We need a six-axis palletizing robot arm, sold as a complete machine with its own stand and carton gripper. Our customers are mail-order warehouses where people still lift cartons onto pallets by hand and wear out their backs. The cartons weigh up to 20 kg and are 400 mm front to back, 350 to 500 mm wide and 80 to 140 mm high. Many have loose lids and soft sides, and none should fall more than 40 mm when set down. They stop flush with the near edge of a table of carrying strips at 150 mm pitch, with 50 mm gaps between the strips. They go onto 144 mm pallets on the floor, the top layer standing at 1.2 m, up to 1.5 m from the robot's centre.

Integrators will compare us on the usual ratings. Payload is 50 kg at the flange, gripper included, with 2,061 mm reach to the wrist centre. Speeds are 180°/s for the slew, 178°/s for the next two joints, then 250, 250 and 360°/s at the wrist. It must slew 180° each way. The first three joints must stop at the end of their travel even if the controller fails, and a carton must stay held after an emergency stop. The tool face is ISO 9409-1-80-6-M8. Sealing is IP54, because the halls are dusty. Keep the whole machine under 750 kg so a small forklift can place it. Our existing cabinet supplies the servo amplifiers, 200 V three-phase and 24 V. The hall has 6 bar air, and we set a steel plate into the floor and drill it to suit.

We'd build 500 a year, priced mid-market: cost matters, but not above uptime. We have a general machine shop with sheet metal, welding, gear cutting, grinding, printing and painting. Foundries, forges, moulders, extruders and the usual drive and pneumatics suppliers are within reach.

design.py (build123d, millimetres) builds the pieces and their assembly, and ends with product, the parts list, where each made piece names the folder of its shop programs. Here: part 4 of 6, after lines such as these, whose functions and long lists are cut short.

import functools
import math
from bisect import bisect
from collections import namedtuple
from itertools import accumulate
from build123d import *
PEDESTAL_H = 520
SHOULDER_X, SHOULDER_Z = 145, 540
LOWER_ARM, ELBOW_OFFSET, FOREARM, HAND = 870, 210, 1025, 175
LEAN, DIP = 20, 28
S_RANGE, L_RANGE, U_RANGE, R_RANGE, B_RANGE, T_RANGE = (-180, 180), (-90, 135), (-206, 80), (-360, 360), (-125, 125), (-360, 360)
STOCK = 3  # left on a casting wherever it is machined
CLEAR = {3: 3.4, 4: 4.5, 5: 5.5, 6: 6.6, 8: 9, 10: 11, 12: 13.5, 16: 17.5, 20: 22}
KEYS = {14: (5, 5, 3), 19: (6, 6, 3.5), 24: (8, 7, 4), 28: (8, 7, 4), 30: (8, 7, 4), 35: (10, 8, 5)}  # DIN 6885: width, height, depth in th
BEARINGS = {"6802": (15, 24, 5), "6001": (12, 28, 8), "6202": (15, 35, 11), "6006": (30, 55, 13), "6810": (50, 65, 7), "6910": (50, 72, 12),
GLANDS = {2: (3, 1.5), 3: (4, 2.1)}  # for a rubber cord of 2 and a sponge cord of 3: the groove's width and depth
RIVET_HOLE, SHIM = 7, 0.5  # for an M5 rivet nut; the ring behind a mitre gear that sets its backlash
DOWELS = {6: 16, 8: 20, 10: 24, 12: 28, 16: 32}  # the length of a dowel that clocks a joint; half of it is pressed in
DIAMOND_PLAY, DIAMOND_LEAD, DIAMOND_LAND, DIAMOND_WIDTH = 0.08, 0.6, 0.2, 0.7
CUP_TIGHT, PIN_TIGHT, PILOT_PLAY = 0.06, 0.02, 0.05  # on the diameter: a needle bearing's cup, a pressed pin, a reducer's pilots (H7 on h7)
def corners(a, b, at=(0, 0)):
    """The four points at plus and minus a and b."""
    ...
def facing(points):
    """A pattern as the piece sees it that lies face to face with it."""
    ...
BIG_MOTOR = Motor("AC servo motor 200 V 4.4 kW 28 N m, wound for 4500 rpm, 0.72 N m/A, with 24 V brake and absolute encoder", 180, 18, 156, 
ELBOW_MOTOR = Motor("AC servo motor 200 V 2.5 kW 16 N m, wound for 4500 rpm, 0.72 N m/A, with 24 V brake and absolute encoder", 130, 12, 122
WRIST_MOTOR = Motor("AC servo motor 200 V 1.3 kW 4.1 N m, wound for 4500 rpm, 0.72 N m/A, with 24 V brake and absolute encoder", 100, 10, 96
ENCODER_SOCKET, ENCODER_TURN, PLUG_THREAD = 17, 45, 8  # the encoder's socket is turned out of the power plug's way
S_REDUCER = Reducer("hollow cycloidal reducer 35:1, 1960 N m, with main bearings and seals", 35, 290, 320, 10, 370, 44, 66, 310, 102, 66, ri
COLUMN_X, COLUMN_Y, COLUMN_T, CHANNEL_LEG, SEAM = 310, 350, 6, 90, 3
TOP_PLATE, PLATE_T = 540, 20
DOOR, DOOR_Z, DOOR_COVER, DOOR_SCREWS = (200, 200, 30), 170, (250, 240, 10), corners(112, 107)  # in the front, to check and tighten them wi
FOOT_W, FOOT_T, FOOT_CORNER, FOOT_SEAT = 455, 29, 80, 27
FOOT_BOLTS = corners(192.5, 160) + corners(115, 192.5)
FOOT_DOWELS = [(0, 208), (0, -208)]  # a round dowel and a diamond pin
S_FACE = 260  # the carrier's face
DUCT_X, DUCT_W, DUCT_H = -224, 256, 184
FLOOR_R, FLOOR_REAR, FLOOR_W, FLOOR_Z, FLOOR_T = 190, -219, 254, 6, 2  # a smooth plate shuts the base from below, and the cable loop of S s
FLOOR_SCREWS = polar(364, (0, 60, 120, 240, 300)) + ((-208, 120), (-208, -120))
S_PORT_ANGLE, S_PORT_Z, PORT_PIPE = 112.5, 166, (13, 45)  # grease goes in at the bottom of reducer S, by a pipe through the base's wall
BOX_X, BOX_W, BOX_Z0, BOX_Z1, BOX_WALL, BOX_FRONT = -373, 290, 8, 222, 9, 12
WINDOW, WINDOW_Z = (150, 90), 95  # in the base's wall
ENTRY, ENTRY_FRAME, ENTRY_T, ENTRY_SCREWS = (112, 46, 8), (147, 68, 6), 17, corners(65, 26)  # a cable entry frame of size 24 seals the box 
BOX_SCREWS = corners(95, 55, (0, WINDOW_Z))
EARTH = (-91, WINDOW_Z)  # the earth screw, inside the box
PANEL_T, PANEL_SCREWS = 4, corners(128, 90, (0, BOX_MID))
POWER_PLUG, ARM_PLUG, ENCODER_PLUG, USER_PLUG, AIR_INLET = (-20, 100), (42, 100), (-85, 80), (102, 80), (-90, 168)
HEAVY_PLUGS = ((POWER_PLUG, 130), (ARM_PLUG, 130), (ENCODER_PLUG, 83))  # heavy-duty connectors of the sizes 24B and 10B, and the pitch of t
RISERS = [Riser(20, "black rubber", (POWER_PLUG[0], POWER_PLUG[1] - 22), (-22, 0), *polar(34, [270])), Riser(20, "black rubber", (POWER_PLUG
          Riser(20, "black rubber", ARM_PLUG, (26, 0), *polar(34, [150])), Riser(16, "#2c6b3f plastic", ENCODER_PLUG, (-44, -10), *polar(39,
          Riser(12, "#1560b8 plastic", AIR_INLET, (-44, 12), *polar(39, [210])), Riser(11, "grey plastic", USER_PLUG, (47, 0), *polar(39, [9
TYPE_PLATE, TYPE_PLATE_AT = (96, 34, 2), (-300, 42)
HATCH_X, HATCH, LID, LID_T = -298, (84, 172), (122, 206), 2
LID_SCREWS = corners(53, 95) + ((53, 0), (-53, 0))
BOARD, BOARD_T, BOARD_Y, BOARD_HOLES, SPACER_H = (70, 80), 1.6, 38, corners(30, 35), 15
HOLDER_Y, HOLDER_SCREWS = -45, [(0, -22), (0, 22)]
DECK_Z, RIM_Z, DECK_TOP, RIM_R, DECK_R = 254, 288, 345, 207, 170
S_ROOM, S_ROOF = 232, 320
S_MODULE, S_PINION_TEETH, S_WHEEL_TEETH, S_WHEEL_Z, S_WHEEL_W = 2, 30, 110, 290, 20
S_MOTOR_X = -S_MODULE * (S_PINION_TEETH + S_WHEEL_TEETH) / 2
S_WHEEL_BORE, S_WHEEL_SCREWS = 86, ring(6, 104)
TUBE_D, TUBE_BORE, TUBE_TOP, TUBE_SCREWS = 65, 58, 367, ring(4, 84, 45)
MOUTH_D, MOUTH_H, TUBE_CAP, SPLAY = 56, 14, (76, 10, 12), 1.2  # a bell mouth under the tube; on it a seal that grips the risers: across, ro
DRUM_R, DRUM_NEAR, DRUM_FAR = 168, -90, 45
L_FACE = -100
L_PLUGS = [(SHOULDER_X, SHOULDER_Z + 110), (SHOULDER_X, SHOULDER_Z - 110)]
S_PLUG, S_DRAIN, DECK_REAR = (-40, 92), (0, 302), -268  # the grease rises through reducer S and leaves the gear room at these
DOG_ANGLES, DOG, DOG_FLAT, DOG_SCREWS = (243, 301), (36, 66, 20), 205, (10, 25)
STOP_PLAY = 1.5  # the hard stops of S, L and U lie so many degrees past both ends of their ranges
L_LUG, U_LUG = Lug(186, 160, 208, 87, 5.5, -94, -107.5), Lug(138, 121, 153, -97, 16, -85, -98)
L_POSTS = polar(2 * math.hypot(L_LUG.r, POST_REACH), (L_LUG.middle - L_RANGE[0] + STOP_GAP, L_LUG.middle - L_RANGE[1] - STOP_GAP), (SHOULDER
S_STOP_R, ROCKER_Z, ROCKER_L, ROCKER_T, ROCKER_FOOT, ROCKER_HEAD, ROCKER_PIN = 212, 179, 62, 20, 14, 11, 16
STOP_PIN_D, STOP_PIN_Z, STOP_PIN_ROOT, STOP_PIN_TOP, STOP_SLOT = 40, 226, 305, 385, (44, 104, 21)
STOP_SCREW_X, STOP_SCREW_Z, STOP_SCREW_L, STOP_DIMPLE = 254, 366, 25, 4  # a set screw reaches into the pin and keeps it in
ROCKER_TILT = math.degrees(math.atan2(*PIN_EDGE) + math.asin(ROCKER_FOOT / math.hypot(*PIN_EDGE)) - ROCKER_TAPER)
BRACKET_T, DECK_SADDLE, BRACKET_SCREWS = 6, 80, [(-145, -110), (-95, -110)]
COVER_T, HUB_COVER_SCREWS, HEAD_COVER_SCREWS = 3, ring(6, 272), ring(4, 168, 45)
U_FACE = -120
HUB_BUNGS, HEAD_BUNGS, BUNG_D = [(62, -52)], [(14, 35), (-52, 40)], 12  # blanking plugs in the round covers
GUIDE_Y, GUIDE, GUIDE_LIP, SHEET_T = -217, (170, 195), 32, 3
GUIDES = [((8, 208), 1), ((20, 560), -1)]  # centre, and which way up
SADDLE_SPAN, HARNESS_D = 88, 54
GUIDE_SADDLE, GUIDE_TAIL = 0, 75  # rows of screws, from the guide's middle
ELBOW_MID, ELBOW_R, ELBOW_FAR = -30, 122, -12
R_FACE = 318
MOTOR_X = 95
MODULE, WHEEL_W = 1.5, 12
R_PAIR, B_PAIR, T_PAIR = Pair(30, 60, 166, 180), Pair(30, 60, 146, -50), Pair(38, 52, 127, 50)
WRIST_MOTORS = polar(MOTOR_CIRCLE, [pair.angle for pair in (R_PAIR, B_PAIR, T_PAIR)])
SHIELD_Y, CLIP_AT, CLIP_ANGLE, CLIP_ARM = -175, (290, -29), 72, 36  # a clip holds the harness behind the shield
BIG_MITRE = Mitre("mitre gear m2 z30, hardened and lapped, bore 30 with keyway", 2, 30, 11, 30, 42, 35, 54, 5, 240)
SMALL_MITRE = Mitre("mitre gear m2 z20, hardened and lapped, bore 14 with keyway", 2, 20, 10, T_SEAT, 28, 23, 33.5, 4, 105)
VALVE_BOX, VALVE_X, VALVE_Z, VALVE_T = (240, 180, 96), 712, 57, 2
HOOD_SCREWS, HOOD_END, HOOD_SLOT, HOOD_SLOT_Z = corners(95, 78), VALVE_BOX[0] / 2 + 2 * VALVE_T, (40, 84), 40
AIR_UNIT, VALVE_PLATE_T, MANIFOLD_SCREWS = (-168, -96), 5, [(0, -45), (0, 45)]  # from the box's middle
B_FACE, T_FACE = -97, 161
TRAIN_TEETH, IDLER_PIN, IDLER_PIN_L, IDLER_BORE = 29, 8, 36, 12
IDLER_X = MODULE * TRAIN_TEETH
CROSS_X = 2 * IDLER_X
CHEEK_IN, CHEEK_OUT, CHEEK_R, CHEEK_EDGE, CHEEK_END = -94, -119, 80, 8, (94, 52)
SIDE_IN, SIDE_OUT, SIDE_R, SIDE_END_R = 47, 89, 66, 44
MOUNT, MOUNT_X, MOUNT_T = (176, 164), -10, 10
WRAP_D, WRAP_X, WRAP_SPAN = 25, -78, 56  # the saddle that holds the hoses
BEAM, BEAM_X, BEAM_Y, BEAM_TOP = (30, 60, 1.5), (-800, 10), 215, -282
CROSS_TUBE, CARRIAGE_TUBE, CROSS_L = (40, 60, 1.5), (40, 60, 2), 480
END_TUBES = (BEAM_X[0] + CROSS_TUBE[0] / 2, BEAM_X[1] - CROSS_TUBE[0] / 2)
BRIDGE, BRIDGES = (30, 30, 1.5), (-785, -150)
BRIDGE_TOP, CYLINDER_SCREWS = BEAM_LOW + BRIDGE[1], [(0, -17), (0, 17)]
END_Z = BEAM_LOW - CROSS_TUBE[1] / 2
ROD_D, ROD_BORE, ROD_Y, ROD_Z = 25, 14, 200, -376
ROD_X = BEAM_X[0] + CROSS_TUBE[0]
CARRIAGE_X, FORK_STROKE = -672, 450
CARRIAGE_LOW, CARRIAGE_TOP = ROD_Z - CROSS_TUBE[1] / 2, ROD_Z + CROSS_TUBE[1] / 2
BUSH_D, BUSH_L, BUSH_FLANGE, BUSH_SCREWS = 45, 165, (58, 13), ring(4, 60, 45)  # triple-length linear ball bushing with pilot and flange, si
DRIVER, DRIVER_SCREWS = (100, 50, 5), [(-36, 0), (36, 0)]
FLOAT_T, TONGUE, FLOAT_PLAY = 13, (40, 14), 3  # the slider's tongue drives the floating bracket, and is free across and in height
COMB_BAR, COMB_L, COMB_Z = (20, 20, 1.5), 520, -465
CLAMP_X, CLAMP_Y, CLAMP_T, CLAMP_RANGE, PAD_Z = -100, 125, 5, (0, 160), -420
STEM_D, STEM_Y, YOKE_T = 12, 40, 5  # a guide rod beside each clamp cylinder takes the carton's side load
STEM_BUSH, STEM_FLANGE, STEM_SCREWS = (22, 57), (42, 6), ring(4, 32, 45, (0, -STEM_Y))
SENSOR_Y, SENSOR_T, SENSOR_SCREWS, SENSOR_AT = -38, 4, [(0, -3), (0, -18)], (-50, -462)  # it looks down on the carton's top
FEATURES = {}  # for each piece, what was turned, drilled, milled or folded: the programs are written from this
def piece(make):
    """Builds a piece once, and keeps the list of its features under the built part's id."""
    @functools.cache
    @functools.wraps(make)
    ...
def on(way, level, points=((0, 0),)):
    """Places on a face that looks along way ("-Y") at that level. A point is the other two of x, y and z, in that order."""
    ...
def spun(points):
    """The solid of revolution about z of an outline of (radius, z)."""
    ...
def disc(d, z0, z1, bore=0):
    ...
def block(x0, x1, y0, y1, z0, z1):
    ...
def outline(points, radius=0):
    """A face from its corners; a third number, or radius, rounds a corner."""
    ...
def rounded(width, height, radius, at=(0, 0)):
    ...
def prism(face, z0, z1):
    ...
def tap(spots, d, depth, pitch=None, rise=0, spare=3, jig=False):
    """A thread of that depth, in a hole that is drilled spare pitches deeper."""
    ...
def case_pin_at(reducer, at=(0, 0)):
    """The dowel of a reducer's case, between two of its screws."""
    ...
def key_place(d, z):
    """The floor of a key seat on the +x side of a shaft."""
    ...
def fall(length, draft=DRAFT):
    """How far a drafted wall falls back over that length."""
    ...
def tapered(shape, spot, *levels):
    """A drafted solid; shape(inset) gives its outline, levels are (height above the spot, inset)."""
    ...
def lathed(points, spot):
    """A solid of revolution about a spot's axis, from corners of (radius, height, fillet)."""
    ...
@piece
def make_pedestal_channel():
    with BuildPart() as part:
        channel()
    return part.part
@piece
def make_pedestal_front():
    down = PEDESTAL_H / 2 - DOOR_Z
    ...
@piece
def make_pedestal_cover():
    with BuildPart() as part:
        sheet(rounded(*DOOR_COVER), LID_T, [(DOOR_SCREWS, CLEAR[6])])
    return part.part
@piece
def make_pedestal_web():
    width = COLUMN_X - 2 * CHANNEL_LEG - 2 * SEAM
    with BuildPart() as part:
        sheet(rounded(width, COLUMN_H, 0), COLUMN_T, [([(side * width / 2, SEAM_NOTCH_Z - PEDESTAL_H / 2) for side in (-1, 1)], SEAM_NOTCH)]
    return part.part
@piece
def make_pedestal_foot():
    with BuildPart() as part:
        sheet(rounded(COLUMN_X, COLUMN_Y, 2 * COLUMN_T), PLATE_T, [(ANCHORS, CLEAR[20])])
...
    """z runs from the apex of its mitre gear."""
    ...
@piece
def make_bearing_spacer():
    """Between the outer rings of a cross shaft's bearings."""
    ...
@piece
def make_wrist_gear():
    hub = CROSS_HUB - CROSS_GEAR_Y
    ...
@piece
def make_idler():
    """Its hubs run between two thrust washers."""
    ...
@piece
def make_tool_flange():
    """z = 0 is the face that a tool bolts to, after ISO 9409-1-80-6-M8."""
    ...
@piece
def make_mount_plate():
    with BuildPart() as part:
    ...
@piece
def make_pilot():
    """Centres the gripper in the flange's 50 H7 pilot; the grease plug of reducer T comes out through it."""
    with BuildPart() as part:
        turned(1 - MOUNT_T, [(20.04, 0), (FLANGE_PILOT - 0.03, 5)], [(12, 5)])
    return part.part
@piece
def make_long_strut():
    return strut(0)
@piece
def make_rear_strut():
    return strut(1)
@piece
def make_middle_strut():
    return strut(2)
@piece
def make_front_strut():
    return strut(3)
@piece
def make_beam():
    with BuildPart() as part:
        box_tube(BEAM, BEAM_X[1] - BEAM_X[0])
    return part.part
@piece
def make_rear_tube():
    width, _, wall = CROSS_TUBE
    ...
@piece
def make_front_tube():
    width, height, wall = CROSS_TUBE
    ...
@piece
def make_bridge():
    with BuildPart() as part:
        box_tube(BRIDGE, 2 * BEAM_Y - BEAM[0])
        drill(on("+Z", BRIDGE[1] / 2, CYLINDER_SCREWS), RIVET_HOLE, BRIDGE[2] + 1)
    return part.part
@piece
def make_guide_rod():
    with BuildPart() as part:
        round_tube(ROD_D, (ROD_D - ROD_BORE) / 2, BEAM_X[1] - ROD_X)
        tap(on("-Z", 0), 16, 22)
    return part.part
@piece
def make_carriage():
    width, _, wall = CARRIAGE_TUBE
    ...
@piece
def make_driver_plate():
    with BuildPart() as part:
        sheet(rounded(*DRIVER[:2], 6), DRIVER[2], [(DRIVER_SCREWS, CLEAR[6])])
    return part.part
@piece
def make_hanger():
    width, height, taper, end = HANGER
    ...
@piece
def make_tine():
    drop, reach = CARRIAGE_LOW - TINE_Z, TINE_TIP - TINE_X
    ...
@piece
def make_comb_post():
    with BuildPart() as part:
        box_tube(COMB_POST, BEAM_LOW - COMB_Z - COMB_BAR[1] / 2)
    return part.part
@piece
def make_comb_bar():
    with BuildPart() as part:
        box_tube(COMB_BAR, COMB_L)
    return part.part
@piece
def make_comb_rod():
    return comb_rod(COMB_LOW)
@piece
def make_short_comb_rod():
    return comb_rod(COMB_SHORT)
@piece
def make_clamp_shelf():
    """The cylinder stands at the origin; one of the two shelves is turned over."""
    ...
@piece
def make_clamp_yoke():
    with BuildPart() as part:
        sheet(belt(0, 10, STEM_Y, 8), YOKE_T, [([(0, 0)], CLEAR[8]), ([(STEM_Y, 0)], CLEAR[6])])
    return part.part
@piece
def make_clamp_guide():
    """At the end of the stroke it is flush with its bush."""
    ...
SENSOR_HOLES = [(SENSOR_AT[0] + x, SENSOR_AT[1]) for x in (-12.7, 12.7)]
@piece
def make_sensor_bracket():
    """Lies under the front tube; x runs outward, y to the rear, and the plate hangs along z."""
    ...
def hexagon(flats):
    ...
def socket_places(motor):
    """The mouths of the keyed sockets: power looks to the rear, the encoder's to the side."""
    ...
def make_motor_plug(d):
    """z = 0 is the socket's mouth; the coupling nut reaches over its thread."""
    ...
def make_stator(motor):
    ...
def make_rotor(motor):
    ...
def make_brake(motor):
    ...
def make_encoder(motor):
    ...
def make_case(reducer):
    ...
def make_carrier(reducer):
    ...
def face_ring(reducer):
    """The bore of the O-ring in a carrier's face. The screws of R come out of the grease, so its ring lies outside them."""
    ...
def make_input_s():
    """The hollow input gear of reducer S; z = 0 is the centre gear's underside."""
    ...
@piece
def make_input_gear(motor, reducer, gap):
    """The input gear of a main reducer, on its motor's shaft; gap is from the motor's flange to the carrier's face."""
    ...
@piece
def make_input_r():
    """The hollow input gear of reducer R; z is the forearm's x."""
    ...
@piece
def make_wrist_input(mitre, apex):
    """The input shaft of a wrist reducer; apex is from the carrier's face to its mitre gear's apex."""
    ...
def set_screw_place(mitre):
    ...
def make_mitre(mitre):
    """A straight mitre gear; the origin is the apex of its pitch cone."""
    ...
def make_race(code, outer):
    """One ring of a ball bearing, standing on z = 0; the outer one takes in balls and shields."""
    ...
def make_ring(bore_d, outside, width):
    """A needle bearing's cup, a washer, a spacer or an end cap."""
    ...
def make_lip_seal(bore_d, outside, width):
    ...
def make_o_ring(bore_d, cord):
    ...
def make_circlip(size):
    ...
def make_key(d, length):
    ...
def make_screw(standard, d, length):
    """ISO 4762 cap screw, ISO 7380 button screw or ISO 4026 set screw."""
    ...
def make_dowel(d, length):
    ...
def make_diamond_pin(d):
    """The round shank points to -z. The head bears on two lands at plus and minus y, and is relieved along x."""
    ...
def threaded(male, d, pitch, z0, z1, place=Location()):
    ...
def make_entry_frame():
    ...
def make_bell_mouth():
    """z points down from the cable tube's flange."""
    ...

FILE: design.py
def make_tube_cap():
    """z = 0 is the cable tube's top; its skirt is stretched by 4 % over the tube."""
    across, room, top = TUBE_CAP
    body = lathed([(0, room), (TUBE_D / 2 - 3, room), (TUBE_D / 2 - 3, 0), (TUBE_D / 2 - 1.4, 0), (TUBE_D / 2 - 1.4, -15), (across / 2, -15), (across / 2, room + top, 3), (0, room + top)], Location())
    return body.cut(*[disc(r.d, room, room + top).moved(Pos(SPLAY * r.lane[0], SPLAY * r.lane[1], 0)) for r in RISERS])


@piece
def make_grease_plug():
    threaded(True, 10, 1, 0, -8)
    return disc(10, -8, 0).cut(prism(hexagon(5), -4, 0))


@piece
def make_grease_pipe():
    """z = 0 is its shoulder, on the reducer's case."""
    flats, length = PORT_PIPE
    threaded(True, 10, 1, 0, -6)
    threaded(False, 10, 1, length, length - 10)
    return prism(hexagon(flats), 0, length).fuse(disc(10, -6, 0)).cut(disc(5, -6, length), disc(10, length - 10, length))


def make_cord(face, cord):
    """An endless sealing cord, in the middle of its groove."""
    path = face.outer_wire().moved(Pos(0, 0, -GLANDS[cord][1] / 2))
    return Solid.sweep(Face(Wire.make_circle(cord / 2, Plane(path @ 0, z_dir=path % 0))), path)


@piece
def make_rivet_nut():
    """M5, with a flush head at z = 0."""
    threaded(False, 5, 0.8, -4, -12)
    return spun([(2.5, -12), (RIVET_HOLE / 2 + 0.02, -12), (RIVET_HOLE / 2 + 0.02, 0), (2.7, 0), (2.7, -4), (2.5, -4)])


@functools.cache
def make_nut(d, flats, height):
    return prism(hexagon(flats), 0, height).cut(disc(d, 0, height))


def make_clinch_nut():
    return spun([(2, -0.9), (2.7, -0.9), (2.7, 0), (3.95, 0), (3.95, 2), (2, 2)])


def make_earth_lug():
    return disc(12, 0, 1).fuse(block(-3, 3, 0, 20, 0, 1), block(-3, 3, 10, 20, 1, 6)).cut(disc(CLEAR[6], 0, 1))


@piece
def make_panel_nut(d, flats):
    threaded(False, d, 1.5, 0, 7)
    return prism(hexagon(flats), 0, 7).cut(disc(d, 0, 7))


@piece
def make_panel_fitting(d, collar, length):
    """A round connector or an air inlet; its thread passes through the panel, along -z."""
    threaded(True, d, 1.5, 0, -14)
    return prism(hexagon(collar), 0, 8).fuse(disc(d, -14, 0), disc(d - 3, 8, length))

@piece
def make_heavy_connector(pitch):
    """Bulkhead housing, with the cabinet cable's hood latched on."""
    with BuildPart() as part:
        add([prism(rounded(43, pitch + 10, 4), 0, 4), prism(rounded(40, pitch - 11, 6), 4, 30), prism(rounded(34, pitch - 19, 3), -16, 0), disc(30, 70, 92)])
        add(tapered(lambda inset: rounded(43 - inset, pitch - 10 - 2 * inset, 6), Location(), (30, 0), (72, 6)))
        add([disc(CLEAR[4], 0, 4).moved(s) for s in on("+Z", 0, corners(16, pitch / 2))], mode=Mode.SUBTRACT)
    return part.part


CELL_D, CELL_L, CELLS_X = 14.5, 50.5, (-12, 12)


@piece
def make_tube_plug(d, wall):
    """z = 0 is the tube's end."""
    shank = d / 2 - wall + 0.02
    return spun([(0, -10), (shank - 1, -10), (shank, -9), (shank, 0), (d / 2, 0), (d / 2 - 1, 2), (d / 4, 3), (0, 3)])


def make_box_plug(section):
    """z = 0 is the tube's end, and y its width."""
    width, height, wall = section
    return prism(rounded(height, width, 2 * wall), 0, 3).fuse(prism(rounded(height - 2 * wall + 0.04, width - 2 * wall + 0.04, wall), -9, 0)).cut(prism(rounded(height - 2 * wall - 4, width - 2 * wall - 4, wall), -9, 0))


@piece
def make_cell_holder():
    with BuildPart() as part:
        add(block(-22, 22, -29, 29, 0, 13))
        add([disc(CELL_D, -CELL_L / 2, CELL_L / 2).moved(s) for s in on("+Y", 0, [(x, 9.5) for x in CELLS_X])], mode=Mode.SUBTRACT)
        tap(on("-Z", 0, HOLDER_SCREWS), 3, 7)
    return part.part


@piece
def make_spacer():
    with BuildPart() as part:
        add(prism(hexagon(5.5), 0, SPACER_H))
        tap(on("+Z", SPACER_H), 3, SPACER_H)
    return part.part


@piece
def make_saddle(d=HARNESS_D, span=SADDLE_SPAN):
    """A saddle for a harness; x runs across it."""
    r, t = d / 2, 2.5
    arch = lambda grow: outline([(-r - grow, -1, 0), (r + grow, -1, 0), (r + grow, 2 * r + grow, r + grow - 0.5), (-r - grow, 2 * r + grow, r + grow - 0.5)])
    with BuildPart() as part:
        add([prism(arch(t), -12, 12).moved(Rot(90, 0, 0)) & block(-60, 60, -12, 12, 0, 80), block(-span / 2 - 10, span / 2 + 10, -12, 12, 0, t)])
        add([prism(arch(0), -13, 13).moved(Rot(90, 0, 0)), *[disc(CLEAR[6], 0, t).moved(Pos(side * span / 2, 0, 0)) for side in (-1, 1)]], mode=Mode.SUBTRACT)
    return part.part


def make_bung():
    """z = 0 is the cover's outer face; the barb on its thin skirt catches behind the sheet."""
    r, end = BUNG_D / 2, -COVER_T - 3
    return spun([(0, 1.5), (r + 1, 1.5), (r + 2, 0), (r, 0), (r, -COVER_T), (r + 0.3, -COVER_T - 0.3), (r - 0.3, end), (r - 1, end), (r - 1, 0), (0, 0)])


def make_harness_clip():
    """A P-clip; its tab lies on z = 0 and points along x."""
    r = HARNESS_D / 2
    band = disc(2 * r + 3, -10, 10, 2 * r).moved(on("+Y", 0, [(0, r + 1.6)])[0])
    return block(0, CLIP_ARM + 9, -10, 10, 0, 1.5).fuse(band).cut(disc(CLEAR[6], 0, 2).moved(Pos(CLIP_ARM, 0, 0)))


@piece
def make_manifold():
    with BuildPart() as part:
        add([block(-55, 55, -52, 52, 0, 20), *[block(-55, 55, y - 10, y + 10, 20, 58) for y in (-34.5, -11.5, 11.5, 34.5)]])
        tap(on("-Z", 0, MANIFOLD_SCREWS), 4, 10)
    return part.part


@piece
def make_grommet(*holes):
    """It shuts a slot of the valve hood round its cables, each (x, diameter); z = 0 is the sheet's outer face."""
    frame = lambda grow: rounded(HOOD_SLOT[1] + 2 * grow, HOOD_SLOT[0] + 2 * grow, 16 + grow)
    with BuildPart() as part:
        add([prism(frame(2), -VALVE_T - 1.5, -VALVE_T), prism(frame(0), -VALVE_T, 0), prism(frame(2), 0, 1.5)])
        add([disc(d, -VALVE_T - 2, 2).moved(Pos(x, 0, 0)) for x, d in holes], mode=Mode.SUBTRACT)
    return part.part


@piece
def make_air_unit():
    threaded(True, 30, 1.5, 0, 12)
    return lathed([(0, -100), (17, -100, 10), (19, -52), (26, -48, 3), (26, 0), (15, 0), (15, 12), (13, 12), (13, 34, 4), (0, 34)], Location())


CYLINDER_X, CYLINDER_W, CYLINDER_BORE, PISTON_L, SLIDER_L = (-825, -105), 44, 25, 190, 110
FORK_PORTS = (-805, -122)
# A speed controller with a pilot-operated check valve sits in each G1/8 port of the three cylinders. It throttles the air that leaves:
# the fork's are set to 105 Nl/min for 600 mm/s, which leaves 1.6 J to the end cushions, and the clamps' to 30 Nl/min for 300 mm/s
THROTTLE, AIR_PORT = (14, 20), (9.73, 0.907, 5)
FLOAT_Z = CARRIAGE_TOP + DRIVER[2] - BRIDGE_TOP


def air_port(spot):
    d, pitch, length = AIR_PORT
    threaded(False, d, pitch, 0, -length - 2, spot)
    return disc(d, -length - 2, 0).moved(spot)


@piece
def make_speed_controller():
    """z = 0 is the port's face; the needle with its lock nut points along x."""
    (across, height), (d, pitch, length) = THROTTLE, AIR_PORT
    threaded(True, d, pitch, 0, -length)
    needle = on("+X", 0, [(0, height - 8)])[0]
    return disc(across, 0, height).fuse(disc(d, -length, 0), prism(hexagon(8), 0, 10).moved(needle), disc(6, 10, 16).moved(needle))


@piece
def make_fork_cylinder():
    """Rodless; it lies on z = 0 with its slot downward."""
    start, end = CARRIAGE_X - PISTON_L / 2, CARRIAGE_X + FORK_STROKE + PISTON_L / 2
    with BuildPart() as part:
        add(prism(rounded(CYLINDER_W, CYLINDER_W, 4, (0, CYLINDER_W / 2)), *CYLINDER_X).moved(Plane.YZ.location))
        add([block(start, end, side * CYLINDER_W / 2 - 2, side * CYLINDER_W / 2 + 2, z, z + 5) for side in (-1, 1) for z in (10, 29)], mode=Mode.SUBTRACT)
        add([disc(CYLINDER_BORE + 0.08, start, end).moved(on("+X", 0, [(0, CYLINDER_W / 2)])[0]), block(start + 45, end - 45, -4.05, 4.05, 0, 20)], mode=Mode.SUBTRACT)
        add([disc(CLEAR[5], 0, CYLINDER_W).moved(Pos(x, y, 0)) for x in BRIDGES for _, y in CYLINDER_SCREWS], mode=Mode.SUBTRACT)
        add([air_port(Pos(x, 0, CYLINDER_W)) for x in FORK_PORTS], mode=Mode.SUBTRACT)
    return part.part


@piece
def make_fork_slider():
    low = FLOAT_Z + FLOAT_T + FLOAT_PLAY
    with BuildPart() as part:
        add([block(-SLIDER_L / 2, SLIDER_L / 2, -23, 23, low, -0.1), block(-45, 45, -4, 4, -1, 20), disc(CYLINDER_BORE, -PISTON_L / 2, PISTON_L / 2).moved(on("+X", 0, [(0, CYLINDER_W / 2)])[0])])
        add(prism(rounded(*TONGUE, 0), FLOAT_Z + FLOAT_PLAY, low))
    return part.part


@piece
def make_floating_bracket():
    with BuildPart() as part:
        add(prism(rounded(DRIVER[0], 40, 3), FLOAT_Z, FLOAT_Z + FLOAT_T))
        add(prism(rounded(TONGUE[0] + 0.08, TONGUE[1] + 2 * FLOAT_PLAY, 0), FLOAT_Z, FLOAT_Z + FLOAT_T), mode=Mode.SUBTRACT)
        tap(on("-Z", FLOAT_Z, DRIVER_SCREWS), 6, FLOAT_T)
    return part.part


PISTON_Z = 17 + CLAMP_RANGE[1]
CLAMP_PORTS = (11, PISTON_Z + 30)


def clamp_ports():
    return on("-X", -14, [(0, z) for z in CLAMP_PORTS])


@piece
def make_clamp_cylinder():
    """ISO 6432, bore 20; it stands on z = 0 with its nose downward."""
    top = PISTON_Z + 20 - CLAMP_RANGE[0]
    threaded(True, 22, 1.5, 0, -20)
    barrel = spun([(4.04, -20), (11, -20), (11, 0), (14, 0), (14, 22), (11, 22), (11, top - 4), (14, top - 4), (14, top + 24), (0, top + 24), (0, top), (10.04, top), (10.04, 17), (4.04, 17)])
    return barrel.cut(*[air_port(spot) for spot in clamp_ports()])


@piece
def make_clamp_rod():
    end = PAD_Z - BRIDGE_TOP - CLAMP_T - 12
    threaded(True, 8, 1.25, end + 25, end)
    return disc(8, end, PISTON_Z).fuse(disc(20, PISTON_Z, PISTON_Z + 20))


def make_clamp_bush():
    """It hangs through the shelf; z = 0 is its flange's underside."""
    (d, length), (flange, thick) = STEM_BUSH, STEM_FLANGE
    body = disc(d, thick - length, 0, STEM_D + 0.06).fuse(disc(flange, 0, thick, STEM_D + 0.06))
    return body.cut(*[disc(CLEAR[4], 0, thick).moved(Pos(x, y + STEM_Y, 0)) for x, y in STEM_SCREWS])


@piece
def make_clamp_pad():
    threaded(False, 8, 1.25, 0, -15)
    return lathed([(0, -15), (4, -15), (4, 0), (25, 0, 2), (25, -20, 3), (0, -20)], Location())


@piece
def make_bushing():
    with BuildPart() as part:
        across, thick = BUSH_FLANGE
        add([disc(BUSH_D, -CARRIAGE_TUBE[0], BUSH_L - CARRIAGE_TUBE[0], ROD_D + 0.04), prism(rounded(across, across, 6), 0, thick).cut(disc(BUSH_D, 0, thick))])
        add([disc(CLEAR[5], 0, thick).moved(s) for s in on("+Z", 0, BUSH_SCREWS)], mode=Mode.SUBTRACT)
    return part.part


@piece
def make_sensor():
    """It looks along x."""
    return block(-6, 16, -16, 16, 0, 11).cut(*[disc(CLEAR[3], 0, 11).moved(Pos(0, x - SENSOR_AT[0], 0)) for x, _ in SENSOR_HOLES])


# ================================================================ frames
ROOM = Location()
FOOT = Pos(0, 0, PEDESTAL_H)
ARM = FOOT * Pos(SHOULDER_X, 0, SHOULDER_Z) * Rot(0, LEAN, 0)
ELBOW = ARM * Pos(0, 0, LOWER_ARM) * Rot(0, DIP - LEAN, 0) * Pos(0, 0, ELBOW_OFFSET)
WRIST = ELBOW * Pos(FOREARM, 0, 0)
HAND_FRAME = WRIST * Rot(0, 90 - DIP, 0)
TOOL = Pos((HAND_FRAME * Pos(HAND, 0, 0)).position)


def axis_of(place, way=(0, 0, 1)):
    return (place * Pos(*way)).position - place.position


def meshed(a, count_a, b, count_b):
    """The place b, turned so that its gear's teeth fall into the gaps of the gear at a; and b's turns for one of a."""
    za, zb, apart = axis_of(a), axis_of(b), b.position - a.position
    ua, ub = (zb, za) if abs(za.dot(zb)) < 0.5 else (apart - za * apart.dot(za), za * apart.dot(za) - apart)
    angle = lambda place, u: math.degrees(math.atan2(u.dot(axis_of(place, (0, 1, 0))), u.dot(axis_of(place, (1, 0, 0)))))
    sense = math.copysign(1, za.cross(ua).dot(zb.cross(ub)))
    turn = angle(b, ub) - (0.5 + sense * angle(a, ua) * count_a / 360) * 360 / count_b
    return b * Rot(0, 0, turn % (360 / count_b)), sense * count_a / count_b


def screw_toward(place, count, way):
    """The place, turned on by whole teeth until its mitre gear's set screw looks that way."""
    return max((place * Rot(0, 0, 360 * k / count) for k in range(count)), key=lambda p: axis_of(p, (0, 1, 0)).dot(way))


# ================================================================ parts list
COPIES, BODIES, PIECES = {}, {}, {}
WHITE, GREY, ORANGE, BLACK, BRIGHT = "#ececea paint", "#8c8e91 paint", "#e2590f paint", "black paint", "zinc steel"
MILD, STRONG, CASE_STEEL, TEMPERED, ALLOY = "mild steel S235", "structural steel S355", "case-hardening steel 16MnCr5", "alloy steel 42CrMo4", "aluminium A356"


def put(name, body, shape, places, entry):
    """Copies of a piece at its places, entered in the parts list and on their body."""
    places = places if isinstance(places, list) else [places]
    PIECES[name] = entry
    for place in places:
        COPIES.setdefault(name, []).append(place)
        BODIES.setdefault(body, []).append(f"{name}-{len(COPIES[name])}")
    return [place * shape for place in places]


def made(name, body, places, material, finish):
    folder = name.lower().replace(" ", "_")
    return put(name, body, globals()[f"make_{folder}"](), places, {"folder": folder, "material": material, "finish": finish})


def bought(name, body, shape, places, what, grams, finish="steel", material="steel", **more):
    threads = []
    for feature in FEATURES.get(id(shape), []):
        if feature["kind"] == "tap":
            threads += [{"male": False, "d": feature["d"], "pitch": feature["pitch"], "from": s.position, "to": (s * Pos(0, 0, -feature["depth"])).position} for s in feature["spots"]]
        if feature["kind"] == "thread":
            threads.append({"male": feature["male"], "d": feature["d"], "pitch": feature["pitch"], "from": feature["ends"][0], "to": feature["ends"][1]})
    grams = grams or round(shape.volume * (7.85 if "steel" in material else 1.3) / 1000, 1)
    return put(name, body, shape, places, {"bought": what, "grams": grams, "finish": finish, "material": material, **({"threads": threads} if threads else {}), **more})


def each(frame, spots):
    return [frame * spot for spot in spots]


def screws(name, body, places, d, length, standard="ISO4762", **more):
    """Every screw goes in with medium threadlocker; those of reducers, stop posts and the wrist's cheek are class 12.9."""
    return put(name, body, make_screw(standard, d, length), places, {"bought": f"{standard} M{d}x{length}", **more})


def dowels(name, body, places, d, length):
    return put(name, body, make_dowel(d, length), places, {"bought": f"ISO2338 {d}x{length}"})


def diamond_pin(name, body, face, at, d):
    """It stands on a face whose origin is the pilot's axis, and is pressed in with its relief toward that axis."""
    (x, y), = at
    place = face * Pos(x, y, 0) * Rot(0, 0, math.degrees(math.atan2(y, x)))
    return bought(name, body, make_diamond_pin(d), place, f"diamond locating pin, hardened, shank {d} m6, head {d - DIAMOND_PLAY:g}, {DOWELS[d]} long", 0, "steel", "bearing steel 100Cr6")


def second_pin(name, body, first, second, d):
    """The diamond pin that goes with a round dowel, relieved toward it; both places lie on the joint's face."""
    at = (first.inverse() * second).position
    return diamond_pin(name, body, first, [(at.X, at.Y)], d)


def hard_pins(name, body, places, d, length):
    return bought(name, body, make_dowel(d, length), places, f"hardened and ground pin ISO 8734 A, {d} x {length}, 60 HRC", 0, "steel", "bearing steel 100Cr6")


def o_ring(name, body, places, bore_d, cord):
    return put(name, body, make_o_ring(bore_d, cord), places, {"bought": f"ORING {bore_d:g}x{cord:g}"})


def cord(name, body, place, face, d):
    kind, material = {2: ("O-ring", "rubber NBR"), 3: ("sponge seal", "foam")}[d]
    return bought(name, body, make_cord(face, d), place, f"{kind}, endless {d} mm cord, {face.outer_wire().length:.0f} long", 0, "black rubber", material)


def rivet_nuts(body, places):
    return bought("Rivet nut", body, make_rivet_nut(), places, "blind rivet nut M5, knurled, with flush head", 0, BRIGHT)


def shim(gear, body, place):
    outside = {BIG_MITRE: 42, SMALL_MITRE: 20}[gear]
    return bought("Large shim" if gear == BIG_MITRE else "Small shim", body, make_ring(gear.bore + 0.1, outside, SHIM), place * Pos(0, 0, gear.end), f"shim ring DIN 988, {gear.bore} x {outside} x {SHIM}", 0)


def race(code, outer, body, places):
    bore_d, outside, width = BEARINGS[code]
    name = f"Bearing {code} {'outer' if outer else 'inner'} ring"
    if code in ("6001", "6202"):
        return put(name, body, make_race(code, outer), places, {"bought": f"BEARING {code}"})
    return bought(name, body, make_race(code, outer), places, f"deep-groove ball bearing {code}{' C3' * (code == '6810')}, {bore_d} x {outside} x {width}", 0)


def needles(name, body, place, bore_d, outside, width):
    return bought(name, body, make_ring(bore_d + 0.04, outside + CUP_TIGHT, width), place, f"drawn-cup needle bearing HK{bore_d:02d}{width}, {bore_d} x {outside} x {width}", 0)


def lip_seal(name, body, place, *sizes):
    return bought(name, body, make_lip_seal(*sizes), place, "radial shaft seal DIN 3760, {} x {} x {}".format(*sizes), 0, "black rubber", "rubber NBR")


def circlip(name, body, places, size):
    return bought(name, body, make_circlip(size), places, f"retaining clip DIN {471 if 'shaft' in size else 472}, {size}", 0, "blackened steel", "spring steel", flexible=True)


def key(name, body, shaft, d, z, length):
    return bought(name, body, make_key(d, length), shaft * key_place(d, z), f"parallel key DIN 6885 A {KEYS[d][0]} x {KEYS[d][1]} x {length}", 0)


def washer(name, body, places, d, outside, thick):
    return bought(name, body, make_ring(CLEAR[d], outside, thick), places, f"shaft end washer {CLEAR[d]} x {outside} x {thick}", 0)


def plugs(body, places):
    return bought("Grease plug", body, make_grease_plug(), places, "screw plug DIN 906 M10x1", 4, BRIGHT)


def tube_plugs(name, body, places, d, wall):
    return bought(name, body, make_tube_plug(d, wall), places, f"ribbed end plug for tube {d} x {wall}", 0, "grey plastic", "LDPE")


def box_plugs(name, body, tubes, section, length):
    """In both ends of tubes that lie along y."""
    places = [tube * end * Rot(0, 0, 90) for end in on("-Y", -length / 2) + on("+Y", length / 2) for tube in tubes]
    return bought(name, body, make_box_plug(section), places, "ribbed end plug for hollow section {} x {} x {}".format(*section), 0, "black plastic", "LDPE")


MOTOR_NAMES = {BIG_MOTOR: "Main motor", ELBOW_MOTOR: "Elbow motor", WRIST_MOTOR: "Wrist motor"}


def motor_part(motor, which, body, places):
    k = ("stator", "rotor", "brake", "encoder").index(which)
    shape = (make_stator, make_rotor, make_brake, make_encoder)[k](motor)
    return bought(f"{MOTOR_NAMES[motor]} {which}", body, shape, places, motor.name, motor.grams[k], ("black paint", "steel", "black paint", "black plastic")[k])


def motor_ring(motor, body, places):
    return o_ring(f"{MOTOR_NAMES[motor]} O-ring", body, [p * Pos(0, 0, -motor.cord / 4) for p in places], int(motor.spigot) + 5, motor.cord)


def motor_screws(motor, body, places, length):
    return screws(f"{MOTOR_NAMES[motor]} screw", body, [p * s for p in places for s in on("-Z", -motor.plate, motor_holes(motor, (0, 0)))], motor.screw, length)


def power_plugs(motor, body, places):
    amps = {40: 100, 23: 30}[motor.socket]
    return bought(f"Power plug M{motor.socket}", body, make_motor_plug(motor.socket), [p * socket_places(motor)[0] for p in places], f"circular plug M{motor.socket}, 4 x {amps} A and two brake pins, keyed, IP67", 0, BLACK, "aluminium")


def encoder_plugs(motor, body, places):
    return bought("Encoder plug", body, make_motor_plug(ENCODER_SOCKET), [p * socket_places(motor)[1] for p in places], f"circular plug M{ENCODER_SOCKET}, 9 pins, keyed, IP67", 0, BLACK, "aluminium")


def case_pin(label, reducer, body, place):
    return diamond_pin(f"{label} case pin", body, place * on("-Z", reducer.seat_z)[0], facing(case_pin_at(reducer)), reducer.case_pin)


def carrier_pin(label, reducer, body, place):
    return diamond_pin(f"{label} carrier pin", body, place, reducer.pin_at, reducer.carrier_pin)


def case(label, reducer, body, place, finish="steel"):
    return bought(f"{label} case", body, make_case(reducer), place, reducer.name, reducer.grams[0], finish)


def carrier(label, reducer, body, place):
    return bought(f"{label} carrier", body, make_carrier(reducer), place, reducer.name, reducer.grams[1])


def case_ring(label, reducer, body, place):
    return o_ring(f"{label} case O-ring", body, place * Pos(0, 0, reducer.seat_z + 7.75), reducer.pilot - 4, 2.5)


def carrier_ring(label, reducer, body, place):
    return o_ring(f"{label} face O-ring", body, place * Pos(0, 0, 0.65), face_ring(reducer) + 1, 2.5)


def case_screws(label, reducer, body, place, length, **more):
    return screws(f"{label} case screw", body, each(place, on("-Z", reducer.flange_z, reducer.case_holes)), reducer.case_screw, length, **more)


def carrier_screws(label, reducer, body, place, grip, length, **more):
    return screws(f"{label} carrier screw", body, each(place, on("-Z", -grip, reducer.carrier_holes)), reducer.carrier_screw, length, **more)


def mitre(gear, body, place):
    return bought("Large mitre gear" if gear == BIG_MITRE else "Small mitre gear", body, make_mitre(gear), place, gear.name, gear.grams)


def mitre_screw(gear, body, place):
    return screws(f"Set screw M{gear.set_screw}", body, place * set_screw_place(gear) * Pos(0, 0, -1), gear.set_screw, (gear.hub - gear.bore) // 2 - 1, "ISO4026")


if __name__ == "__main__":
    one = lambda frame, *where: frame * on(*where)[0]
    flip = Rot(180, 0, 0)

    # reducers: z runs in from the carrier's face
    at_s, at_l = one(FOOT, "-Z", S_FACE), one(FOOT, "+Y", L_FACE, SHOULDER)
    at_u, at_r = one(ELBOW, "+Y", U_FACE, ELBOW_AXIS), one(ELBOW, "-X", R_FACE)
    at_b, at_t = one(WRIST, "+Y", B_FACE), one(HAND_FRAME, "-X", T_FACE)
    out_l, out_u, out_b = one(ARM, "+Y", L_FACE), one(ARM, "+Y", U_FACE, ARM_HEAD), one(HAND_FRAME, "+Y", B_FACE)
    out_t = TOOL * Pos(0, 0, HAND - T_FACE)

    # motors: z runs along the shaft, x toward the sockets
    motor_s = one(FOOT, "-Z", DECK_TOP, [(S_MOTOR_X, 0)]) * Rot(0, 0, 180)
    motor_l = one(FOOT, "-Y", DRUM_FAR, SHOULDER) * Rot(0, 0, 180)
    motor_u = one(ELBOW, "-Y", ELBOW_FAR, ELBOW_AXIS) * Rot(0, 0, 90)
    motor_r, motor_b, motor_t = wrist_motors = [ELBOW * spot * Rot(0, 0, turn) for spot, turn in zip(on("+X", MOTOR_X, WRIST_MOTORS), (-90, 0, 0))]

    # gear trains, each wheel turned into mesh with the one before
    gear_s, shafts = FOOT * Pos(0, 0, S_WHEEL_Z), ELBOW * ALONG_X
    rotor_s, ratio_s = meshed(gear_s, S_WHEEL_TEETH, motor_s, S_PINION_TEETH)
    (rotor_r, ratio_r), (rotor_b, ratio_b), (rotor_t, ratio_t) = [meshed(shafts, pair.wheel, motor, pair.pinion) for pair, motor in zip((R_PAIR, B_PAIR, T_PAIR), wrist_motors)]
    apex = shafts * Pos(0, 0, FOREARM) * flip
    mitre_b, turn_b = meshed(apex, BIG_MITRE.teeth, one(WRIST, "-Y", 0), BIG_MITRE.teeth)
    cross_1, turn_1 = meshed(apex, SMALL_MITRE.teeth, one(WRIST, "+Y", 0), SMALL_MITRE.teeth)
    cross_1 = screw_toward(cross_1, SMALL_MITRE.teeth, axis_of(apex))
    idler, _ = meshed(cross_1, TRAIN_TEETH, one(HAND_FRAME, "+Y", 0, [(IDLER_X, 0)]), TRAIN_TEETH)
    cross_2, _ = meshed(idler, TRAIN_TEETH, one(HAND_FRAME, "+Y", 0, [(CROSS_X, 0)]), TRAIN_TEETH)
    cross_2 = screw_toward(cross_2, TRAIN_TEETH, axis_of(HAND_FRAME))
    mitre_t, turn_t = meshed(cross_2, SMALL_MITRE.teeth, one(HAND_FRAME, "+X", CROSS_X), SMALL_MITRE.teeth)
    crosses = (("cross shaft", "forearm", cross_1), ("second cross shaft", "wrist", cross_2))
    pinions = (("R rotor", rotor_r, R_PAIR), ("B rotor", rotor_b, B_PAIR), ("T rotor", rotor_t, T_PAIR))
    pinion_end = lambda pair: pair.x - MOTOR_X + WHEEL_W + 1

    panel = FOOT * Plane((BOX_X - PANEL_T, 0, 0), (0, 1, 0), (1, 0, 0)).location
    outside = lambda at: panel * Pos(*at, 0) * flip
    lid = FOOT * Pos(HATCH_X, 0, BOX_Z1 - LID_T)
    board = lid * Pos(0, BOARD_Y, -SPACER_H) * flip
    holder = lid * Pos(0, HOLDER_Y, 0) * flip
    dogs = each(FOOT, dog_places(DECK_Z + DOG[1] / 2))
    posts = [FOOT * Plane((x, DRUM_NEAR, z), Vector(1, 0, 0).rotate(Axis.Y, end - L_LUG.middle + side * (90 - L_LUG.half - STOP_PLAY)), (0, -1, 0)).location for (x, z), end, side in zip(L_POSTS, L_RANGE, (1, -1))]
    stop_screw = one(FOOT, "+X", S_STOP_R + STOP_PIN_D / 2 - STOP_DIMPLE - 0.3 + STOP_SCREW_L, [(0, STOP_SCREW_Z)])
    grease_pipe = FOOT * s_port(S_REDUCER.pilot / 2)
    buffers = each(ARM, pad_places())
    pivot = one(FOOT, "+X", DUCT_X + 0.5, [(0, ROCKER_Z)])

    entry = one(FOOT, "-X", DUCT_X - BOX_FRONT, [(0, WINDOW_Z)])
    box_side = FOOT * Pos(BOX_X - STOCK, -BOX_W / 2 - 2, 0) * Rot(0, 0, math.degrees(math.atan((fall(BOX_L) - 1) / BOX_L)))
    mouth = at_s * Pos(0, 0, S_REDUCER.length + 6)
    earth = one(FOOT, "-X", DUCT_X - BOX_FRONT, [EARTH])
    clip = one(ELBOW, "+Y", SHIELD_Y, [CLIP_AT]) * Rot(0, 0, 90 - CLIP_ANGLE)
    wrap_saddle = one(TOOL, "-Z", -MOUNT_T, [(WRAP_X, 0)]) * Rot(0, 0, 90)
    bracket = FOOT * Pos((BRACKET_SCREWS[0][0] + BRACKET_SCREWS[1][0]) / 2, BRACKET_SCREWS[0][1], DECK_TOP) * Rot(0, 0, -90)
    guides = [one(ARM, "-Y", GUIDE_Y, [at]) * Rot(0, 0, 0 if way > 0 else 180) for at, way in GUIDES]
    arm_saddles = [guides[0] * Pos(0, GUIDE_SADDLE, SHEET_T), guides[1] * Pos(0, GUIDE_TAIL, SHEET_T)]
    deck_saddle = bracket * Pos(DECK_SADDLE, 0, BRACKET_T)
    across_saddle = lambda place, z=2.5, span=SADDLE_SPAN: [place * Pos(side * span / 2, 0, z) for side in (-1, 1)]
    plate = ELBOW * Pos(MOTOR_X, 0, 0) * Plane.YZ.location
    valve_plate = ELBOW * Pos(VALVE_X, 0, VALVE_Z)
    valve_box = valve_plate * Pos(0, 0, VALVE_PLATE_T)
    cheek = one(HAND_FRAME, "-Y", CHEEK_IN)
    cheek_top = cheek * Pos(0, 0, CHEEK_IN - CHEEK_OUT)
    gear_cover = one(HAND_FRAME, "+Y", SIDE_OUT)
    cylinder = TOOL * Pos(0, 0, BRIDGE_TOP)
    clamps = [TOOL * Pos(CLAMP_X, side * CLAMP_Y, BRIDGE_TOP + CLAMP_T) for side in (-1, 1)]
    throttles = [cylinder * Pos(x, 0, CYLINDER_W) * Rot(0, 0, 90) for x in FORK_PORTS] + [p * spot * Rot(0, 0, -90) for p in clamps for spot in clamp_ports()]
    bushings = each(TOOL, on("+X", CARRIAGE_X + CROSS_TUBE[0] / 2, [(side * ROD_Y, ROD_Z) for side in (-1, 1)]))
    rods = each(TOOL, on("+X", ROD_X, [(side * ROD_Y, ROD_Z) for side in (-1, 1)]))
    sensor_top = END_Z - CROSS_TUBE[1] / 2
    sensor_nuts = each(TOOL * Pos(END_TUBES[1], 0, 0), on("-Z", sensor_top, SENSOR_SCREWS))
    cylinder_nuts = each(cylinder, on("+Z", 0, [(x, y) for x in BRIDGES for _, y in CYLINDER_SCREWS]))
    bushing_nuts = [p * s for p in bushings for s in on("+Z", 0, BUSH_SCREWS)]
    pads = [p * Pos(0, 0, PAD_Z - BRIDGE_TOP - CLAMP_T) for p in clamps]
    shelves = [clamps[0] * flip, clamps[1] * Pos(0, 0, -CLAMP_T)]
    yokes = [p * Rot(0, 0, turn) for p, turn in zip(pads, (90, -90))]
    guide_bushes = [p * Pos(0, inward * STEM_Y, 0) for p, inward in zip(clamps, (1, -1))]
    end_tubes, carriage, comb_bar = [TOOL * Pos(x, 0, END_Z) for x in END_TUBES], TOOL * Pos(CARRIAGE_X, 0, ROD_Z), TOOL * Pos(BRIDGES[1], 0, COMB_Z)
    beams = [TOOL * Pos(sum(BEAM_X) / 2, side * BEAM_Y, BEAM_TOP - BEAM[1] / 2) * Rot(0, 0, 90) for side in (-1, 1)]
    FORK_CYLINDER = f"rodless air cylinder, bore {CYLINDER_BORE}, stroke {FORK_STROKE}, with adjustable end cushions, floating bracket and two end switches"
    CLAMP_CYLINDER = f"air cylinder ISO 6432, bore 20, stroke {CLAMP_RANGE[1]}, cushioned, with a long rod and an end switch"
    sensor = one(TOOL, "-Y", SENSOR_Y, [SENSOR_AT]) * Rot(0, 0, -90)

    assembly = Compound(children=[
        *made("Pedestal foot", "base", ROOM, MILD, GREY),  # Pedestal foot
        *made("Pedestal channel", "base", on("+X", -COLUMN_X / 2, [(0, PEDESTAL_H / 2)]), MILD, GREY),  # Pedestal channel
        *made("Pedestal front", "base", on("-X", COLUMN_X / 2, [(0, PEDESTAL_H / 2)]), MILD, GREY),  # Pedestal front
        *made("Pedestal cover", "base", on("+X", COLUMN_X / 2, [(0, DOOR_Z)]), MILD, GREY),  # Pedestal cover
        *screws("Pedestal screw", "base", each(Pos(0, 0, DOOR_Z), on("+X", COLUMN_X / 2 + LID_T, DOOR_SCREWS)), 6, 10, "ISO7380"),  # Pedestal screw
        *made("Pedestal web", "base", each(Pos(0, 0, PEDESTAL_H / 2), [Rot(0, 0, turn) * on("-Y", COLUMN_Y / 2)[0] for turn in (180, 0)]), MILD, GREY),  # Pedestal web
        *made("Pedestal top", "base", FOOT * Pos(0, 0, -PLATE_T), MILD, GREY),  # Pedestal top
        *dowels("Foot dowel", "base", each(FOOT, on("+Z", -16, FOOT_DOWELS[:1])), 16, 30),  # Foot dowel
        *second_pin("Foot pin", "base", *each(FOOT, on("+Z", 0, FOOT_DOWELS)), 16),  # Foot pin
        *made("Base", "base", FOOT, "cast iron", WHITE),  # Base
        *made("Base floor", "base", FOOT * Pos(0, 0, FLOOR_Z - FLOOR_T), MILD, WHITE),  # Base floor
        *screws("Floor screw", "base", each(FOOT, on("-Z", FLOOR_Z - FLOOR_T, FLOOR_SCREWS)), 5, 10, "ISO7380"),  # Floor screw
        *put("Foot washer", "base", make_ring(21, 37, 3), each(FOOT, on("+Z", FOOT_SEAT, FOOT_BOLTS)), {"bought": "ISO7089 M20"}),  # Foot washer
        *screws("Foot bolt", "base", each(FOOT, on("+Z", FOOT_SEAT + 3, FOOT_BOLTS)), 20, 50, finish=BRIGHT),  # Foot bolt
        *hard_pins("Rocker pin", "base", pivot * Pos(0, 0, 0.5), ROCKER_PIN, 2 * ROCKER_T),  # Rocker pin
        *made("Stop rocker", "rocker", pivot * Rot(0, 0, 90 - ROCKER_TILT), STRONG, "blackened steel"),  # Stop rocker
        *made("Connector box", "base", FOOT, ALLOY, WHITE),  # Connector box
        *screws("Box screw", "base", each(FOOT, on("-X", DUCT_X - BOX_FRONT, BOX_SCREWS)), 8, 25),  # Box screw
        *bought("Type plate", "base", prism(rounded(*TYPE_PLATE), 0, 0.5), one(box_side, "-Y", 0, [(TYPE_PLATE_AT[0] - BOX_X + STOCK, TYPE_PLATE_AT[1])]), "self-adhesive type plate {} x {}".format(*TYPE_PLATE), 4, "aluminium", "aluminium"),  # Type plate
        *bought("Entry frame", "base", make_entry_frame(), entry, "split cable entry frame, size 24, IP54, with gasket and strain-relief inserts", 140, "black plastic", "PA6"),  # Entry frame
        *screws("Entry screw", "base", each(entry, on("+Z", ENTRY_T, ENTRY_SCREWS)), 5, 25),  # Entry screw
        *cord("Box seal", "base", each(FOOT, BOX_GLANDS["Box"][0]), BOX_GLANDS["Box"][1], 3),  # Box seal
        *cord("Panel seal", "base", each(FOOT, BOX_GLANDS["Panel"][0]), BOX_GLANDS["Panel"][1], 3),  # Panel seal
        *cord("Lid seal", "base", each(FOOT, BOX_GLANDS["Lid"][0]), BOX_GLANDS["Lid"][1], 3),  # Lid seal
        *bought("Earth lug", "base", make_earth_lug(), earth, "toothed ring terminal M6, for the 10 mm2 earth wire", 3, "tin", "copper"),  # Earth lug
        *screws("Earth screw", "base", earth * Pos(0, 0, 1), 6, 12),  # Earth screw
        *made("Connector panel", "base", panel, MILD, WHITE),  # Connector panel
        *screws("Panel screw", "base", [outside(at) for at in PANEL_SCREWS], 6, 16),  # Panel screw
        *bought("Power connector", "base", make_heavy_connector(HEAVY_PLUGS[0][1]), outside(POWER_PLUG), "heavy-duty connector size 24B, modular, 500 V, 6 x 100 A and earth, keyed, with gasket and hood", 800, "grey paint", "aluminium"),  # Power connector
        *bought("Arm power connector", "base", make_heavy_connector(HEAVY_PLUGS[1][1]), outside(ARM_PLUG), "heavy-duty connector size 24B, modular, 500 V, 4 x 70 A, 9 x 40 A, 12 x 10 A and earth, keyed, with gasket and hood", 750, "grey paint", "aluminium"),  # Arm power connector
        *bought("Encoder connector", "base", make_heavy_connector(HEAVY_PLUGS[2][1]), outside(ENCODER_PLUG), "heavy-duty connector size 10B, 42 x 10 A, keyed, with gasket and hood", 420, "grey paint", "aluminium"),  # Encoder connector
        *screws("Connector screw", "base", [outside(at) * s for at, pitch in HEAVY_PLUGS for s in on("+Z", 4, corners(16, pitch / 2))], 4, 8),  # Connector screw
        *bought("User connector", "base", make_panel_fitting(32, 38, 30), outside(USER_PLUG), "circular connector, 17 pins, 13 A, keyed, with cap", 70, "nickel", "aluminium"),  # User connector
        *bought("User connector nut", "base", make_panel_nut(32, 38), panel * Pos(*USER_PLUG, PANEL_T), "lock nut M32x1.5", 0, "nickel"),  # User connector nut
        *bought("Air inlet", "base", make_panel_fitting(20, 24, 36), outside(AIR_INLET), "bulkhead air fitting M20x1.5, push-in for 12 mm hose", 70, "brass", "brass"),  # Air inlet
        *bought("Air inlet nut", "base", make_panel_nut(20, 24), panel * Pos(*AIR_INLET, PANEL_T), "lock nut M20x1.5", 0, "nickel"),  # Air inlet nut
        *made("Battery lid", "base", lid, MILD, "#cfcdc2 paint"),  # Battery lid
        *screws("Lid screw", "base", each(lid, on("+Z", LID_T, LID_SCREWS)), 4, 8, "ISO7380"),  # Lid screw
        *bought("Board spacer", "base", make_spacer(), each(lid, on("+Z", -SPACER_H, [(x, BOARD_Y + y) for x, y in BOARD_HOLES])), f"hexagon spacer M3 x {SPACER_H}, tapped through", 3, "brass", "brass"),  # Board spacer
        *screws("Lid top screw", "base", each(lid, on("+Z", LID_T, [(x, BOARD_Y + y) for x, y in BOARD_HOLES] + [(x, HOLDER_Y + y) for x, y in HOLDER_SCREWS])), 3, 6, "ISO7380"),  # Lid top screw
        *made("Battery board", "base", board, "FR4", "green"),  # Battery board
        *screws("Board screw", "base", each(board, on("+Z", BOARD_T, BOARD_HOLES)), 3, 6),  # Board screw
        *bought("Cell holder", "base", make_cell_holder(), holder, "holder for two AA cells, each with its own lead and keyed plug", 18, "black plastic", "PP"),  # Cell holder
        *bought("Encoder cell", "base", make_ring(0, CELL_D, CELL_L), each(holder, on("+Y", -CELL_L / 2, [(x, 9.5) for x in CELLS_X])), "primary cell ER14505, AA, 3.6 V 2.6 Ah", 18, "#7a3fa0 plastic"),  # Encoder cell
        # axis S
        *case("Reducer S", S_REDUCER, "base", at_s, WHITE),  # Reducer S case
        *case_ring("Reducer S", S_REDUCER, "base", at_s),  # Reducer S case O-ring
        *case_screws("Reducer S", S_REDUCER, "base", at_s, 40, finish=WHITE),  # Reducer S case screw
        *carrier("Reducer S", S_REDUCER, "turret", at_s),  # Reducer S carrier
        *carrier_ring("Reducer S", S_REDUCER, "turret", at_s),  # Reducer S face O-ring
        *case_pin("Reducer S", S_REDUCER, "base", at_s),  # Reducer S case pin
        *carrier_pin("Reducer S", S_REDUCER, "turret", at_s),  # Reducer S carrier pin
        *bought("Grease pipe", "base", make_grease_pipe(), grease_pipe, f"grease nipple extension M10x1, {PORT_PIPE[1]} long", 0, BRIGHT),  # Grease pipe
        *made("Cable tube", "turret", FOOT * Pos(0, 0, S_FACE - S_REDUCER.length), MILD, "blackened steel"),  # Cable tube
        *o_ring("Tube O-ring", "turret", FOOT * Pos(0, 0, S_FACE - S_REDUCER.length + 7.3), S_REDUCER.bore - 3, 2),  # Tube O-ring
        *bought("Bell mouth", "turret", make_bell_mouth(), mouth, f"flanged cable bell mouth, bore {MOUTH_D}", 0, "black plastic", "PA6"),  # Bell mouth
        *screws("Tube screw", "turret", each(mouth, on("+Z", MOUTH_H - 6, TUBE_SCREWS)), 5, 25),  # Tube screw
        *bought("Tube cap", "turret", make_tube_cap(), FOOT * Pos(0, 0, TUBE_TOP), f"split duct seal for a {TUBE_D} mm tube and six cables, with strain relief", 0, "black rubber", "rubber EPDM"),  # Tube cap
        *bought("Reducer S input", "S gear", make_input_s(), gear_s, S_REDUCER.name, S_REDUCER.grams[2]),  # Reducer S input
        *made("Centre gear", "S gear", gear_s, TEMPERED, "steel"),  # Centre gear
        *screws("Centre gear screw", "S gear", each(gear_s, on("+Z", S_WHEEL_W, S_WHEEL_SCREWS)), 6, 35),  # Centre gear screw
        *race("6816", False, "S gear", FOOT * Pos(0, 0, S_ROOF)),  # Bearing 6816 inner ring
        *race("6816", True, "turret", FOOT * Pos(0, 0, S_ROOF)),  # Bearing 6816 outer ring
        *lip_seal("Tube seal", "turret", FOOT * Pos(0, 0, S_ROOF + 19) * flip, TUBE_D, 80, 8),  # Tube seal
        *made("Turret", "turret", FOOT, "ductile iron", WHITE),  # Turret
        *carrier_screws("Reducer S", S_REDUCER, "turret", at_s, DECK_TOP - 4 - S_FACE, 100, finish=WHITE),  # Reducer S carrier screw
        *motor_part(BIG_MOTOR, "stator", "turret", [motor_s, motor_l]),  # Main motor stator
        *motor_part(BIG_MOTOR, "brake", "turret", [motor_s, motor_l]),  # Main motor brake
        *motor_part(BIG_MOTOR, "encoder", "turret", [motor_s, motor_l]),  # Main motor encoder
        *motor_part(BIG_MOTOR, "rotor", "S rotor", rotor_s), *motor_part(BIG_MOTOR, "rotor", "L rotor", motor_l),  # Main motor rotor
        *motor_ring(BIG_MOTOR, "turret", [motor_s, motor_l]),  # Main motor O-ring
        *motor_screws(BIG_MOTOR, "turret", [motor_s, motor_l], 35),  # Main motor screw
        *power_plugs(BIG_MOTOR, "turret", [motor_s, motor_l]),  # Power plug M40
        *encoder_plugs(BIG_MOTOR, "turret", [motor_s, motor_l]),  # Encoder plug
        *made("Pinion S", "S rotor", rotor_s, TEMPERED, "steel"),  # Pinion S
        *washer("Pinion S washer", "S rotor", rotor_s * Pos(0, 0, S_PINION_END), 10, 44, 4),  # Pinion S washer
        *screws("Pinion S screw", "S rotor", rotor_s * Pos(0, 0, S_PINION_END + 4), 10, 25),  # Pinion S screw
        *made("Dog", "turret", dogs, MILD, "#4a4a1e paint"),  # Dog
        *screws("Dog screw", "turret", [FOOT * spot * Pos(0, 0, DOG[2] - 6) for z in DOG_SCREWS for spot in dog_places(DECK_Z + z)], 6, 25),  # Dog screw
        *plugs("turret", each(FOOT, on("+Z", DECK_TOP, [S_PLUG]) + on("-X", DECK_REAR + 0.2, [S_DRAIN]) + on("+Y", DRUM_FAR, L_PLUGS))),  # Grease plug
        *made("Turret bracket", "turret", bracket, MILD, BLACK),  # Turret bracket
        *screws("Turret bracket screw", "turret", each(FOOT, on("+Z", DECK_TOP + BRACKET_T, BRACKET_SCREWS)), 8, 20),  # Turret bracket screw
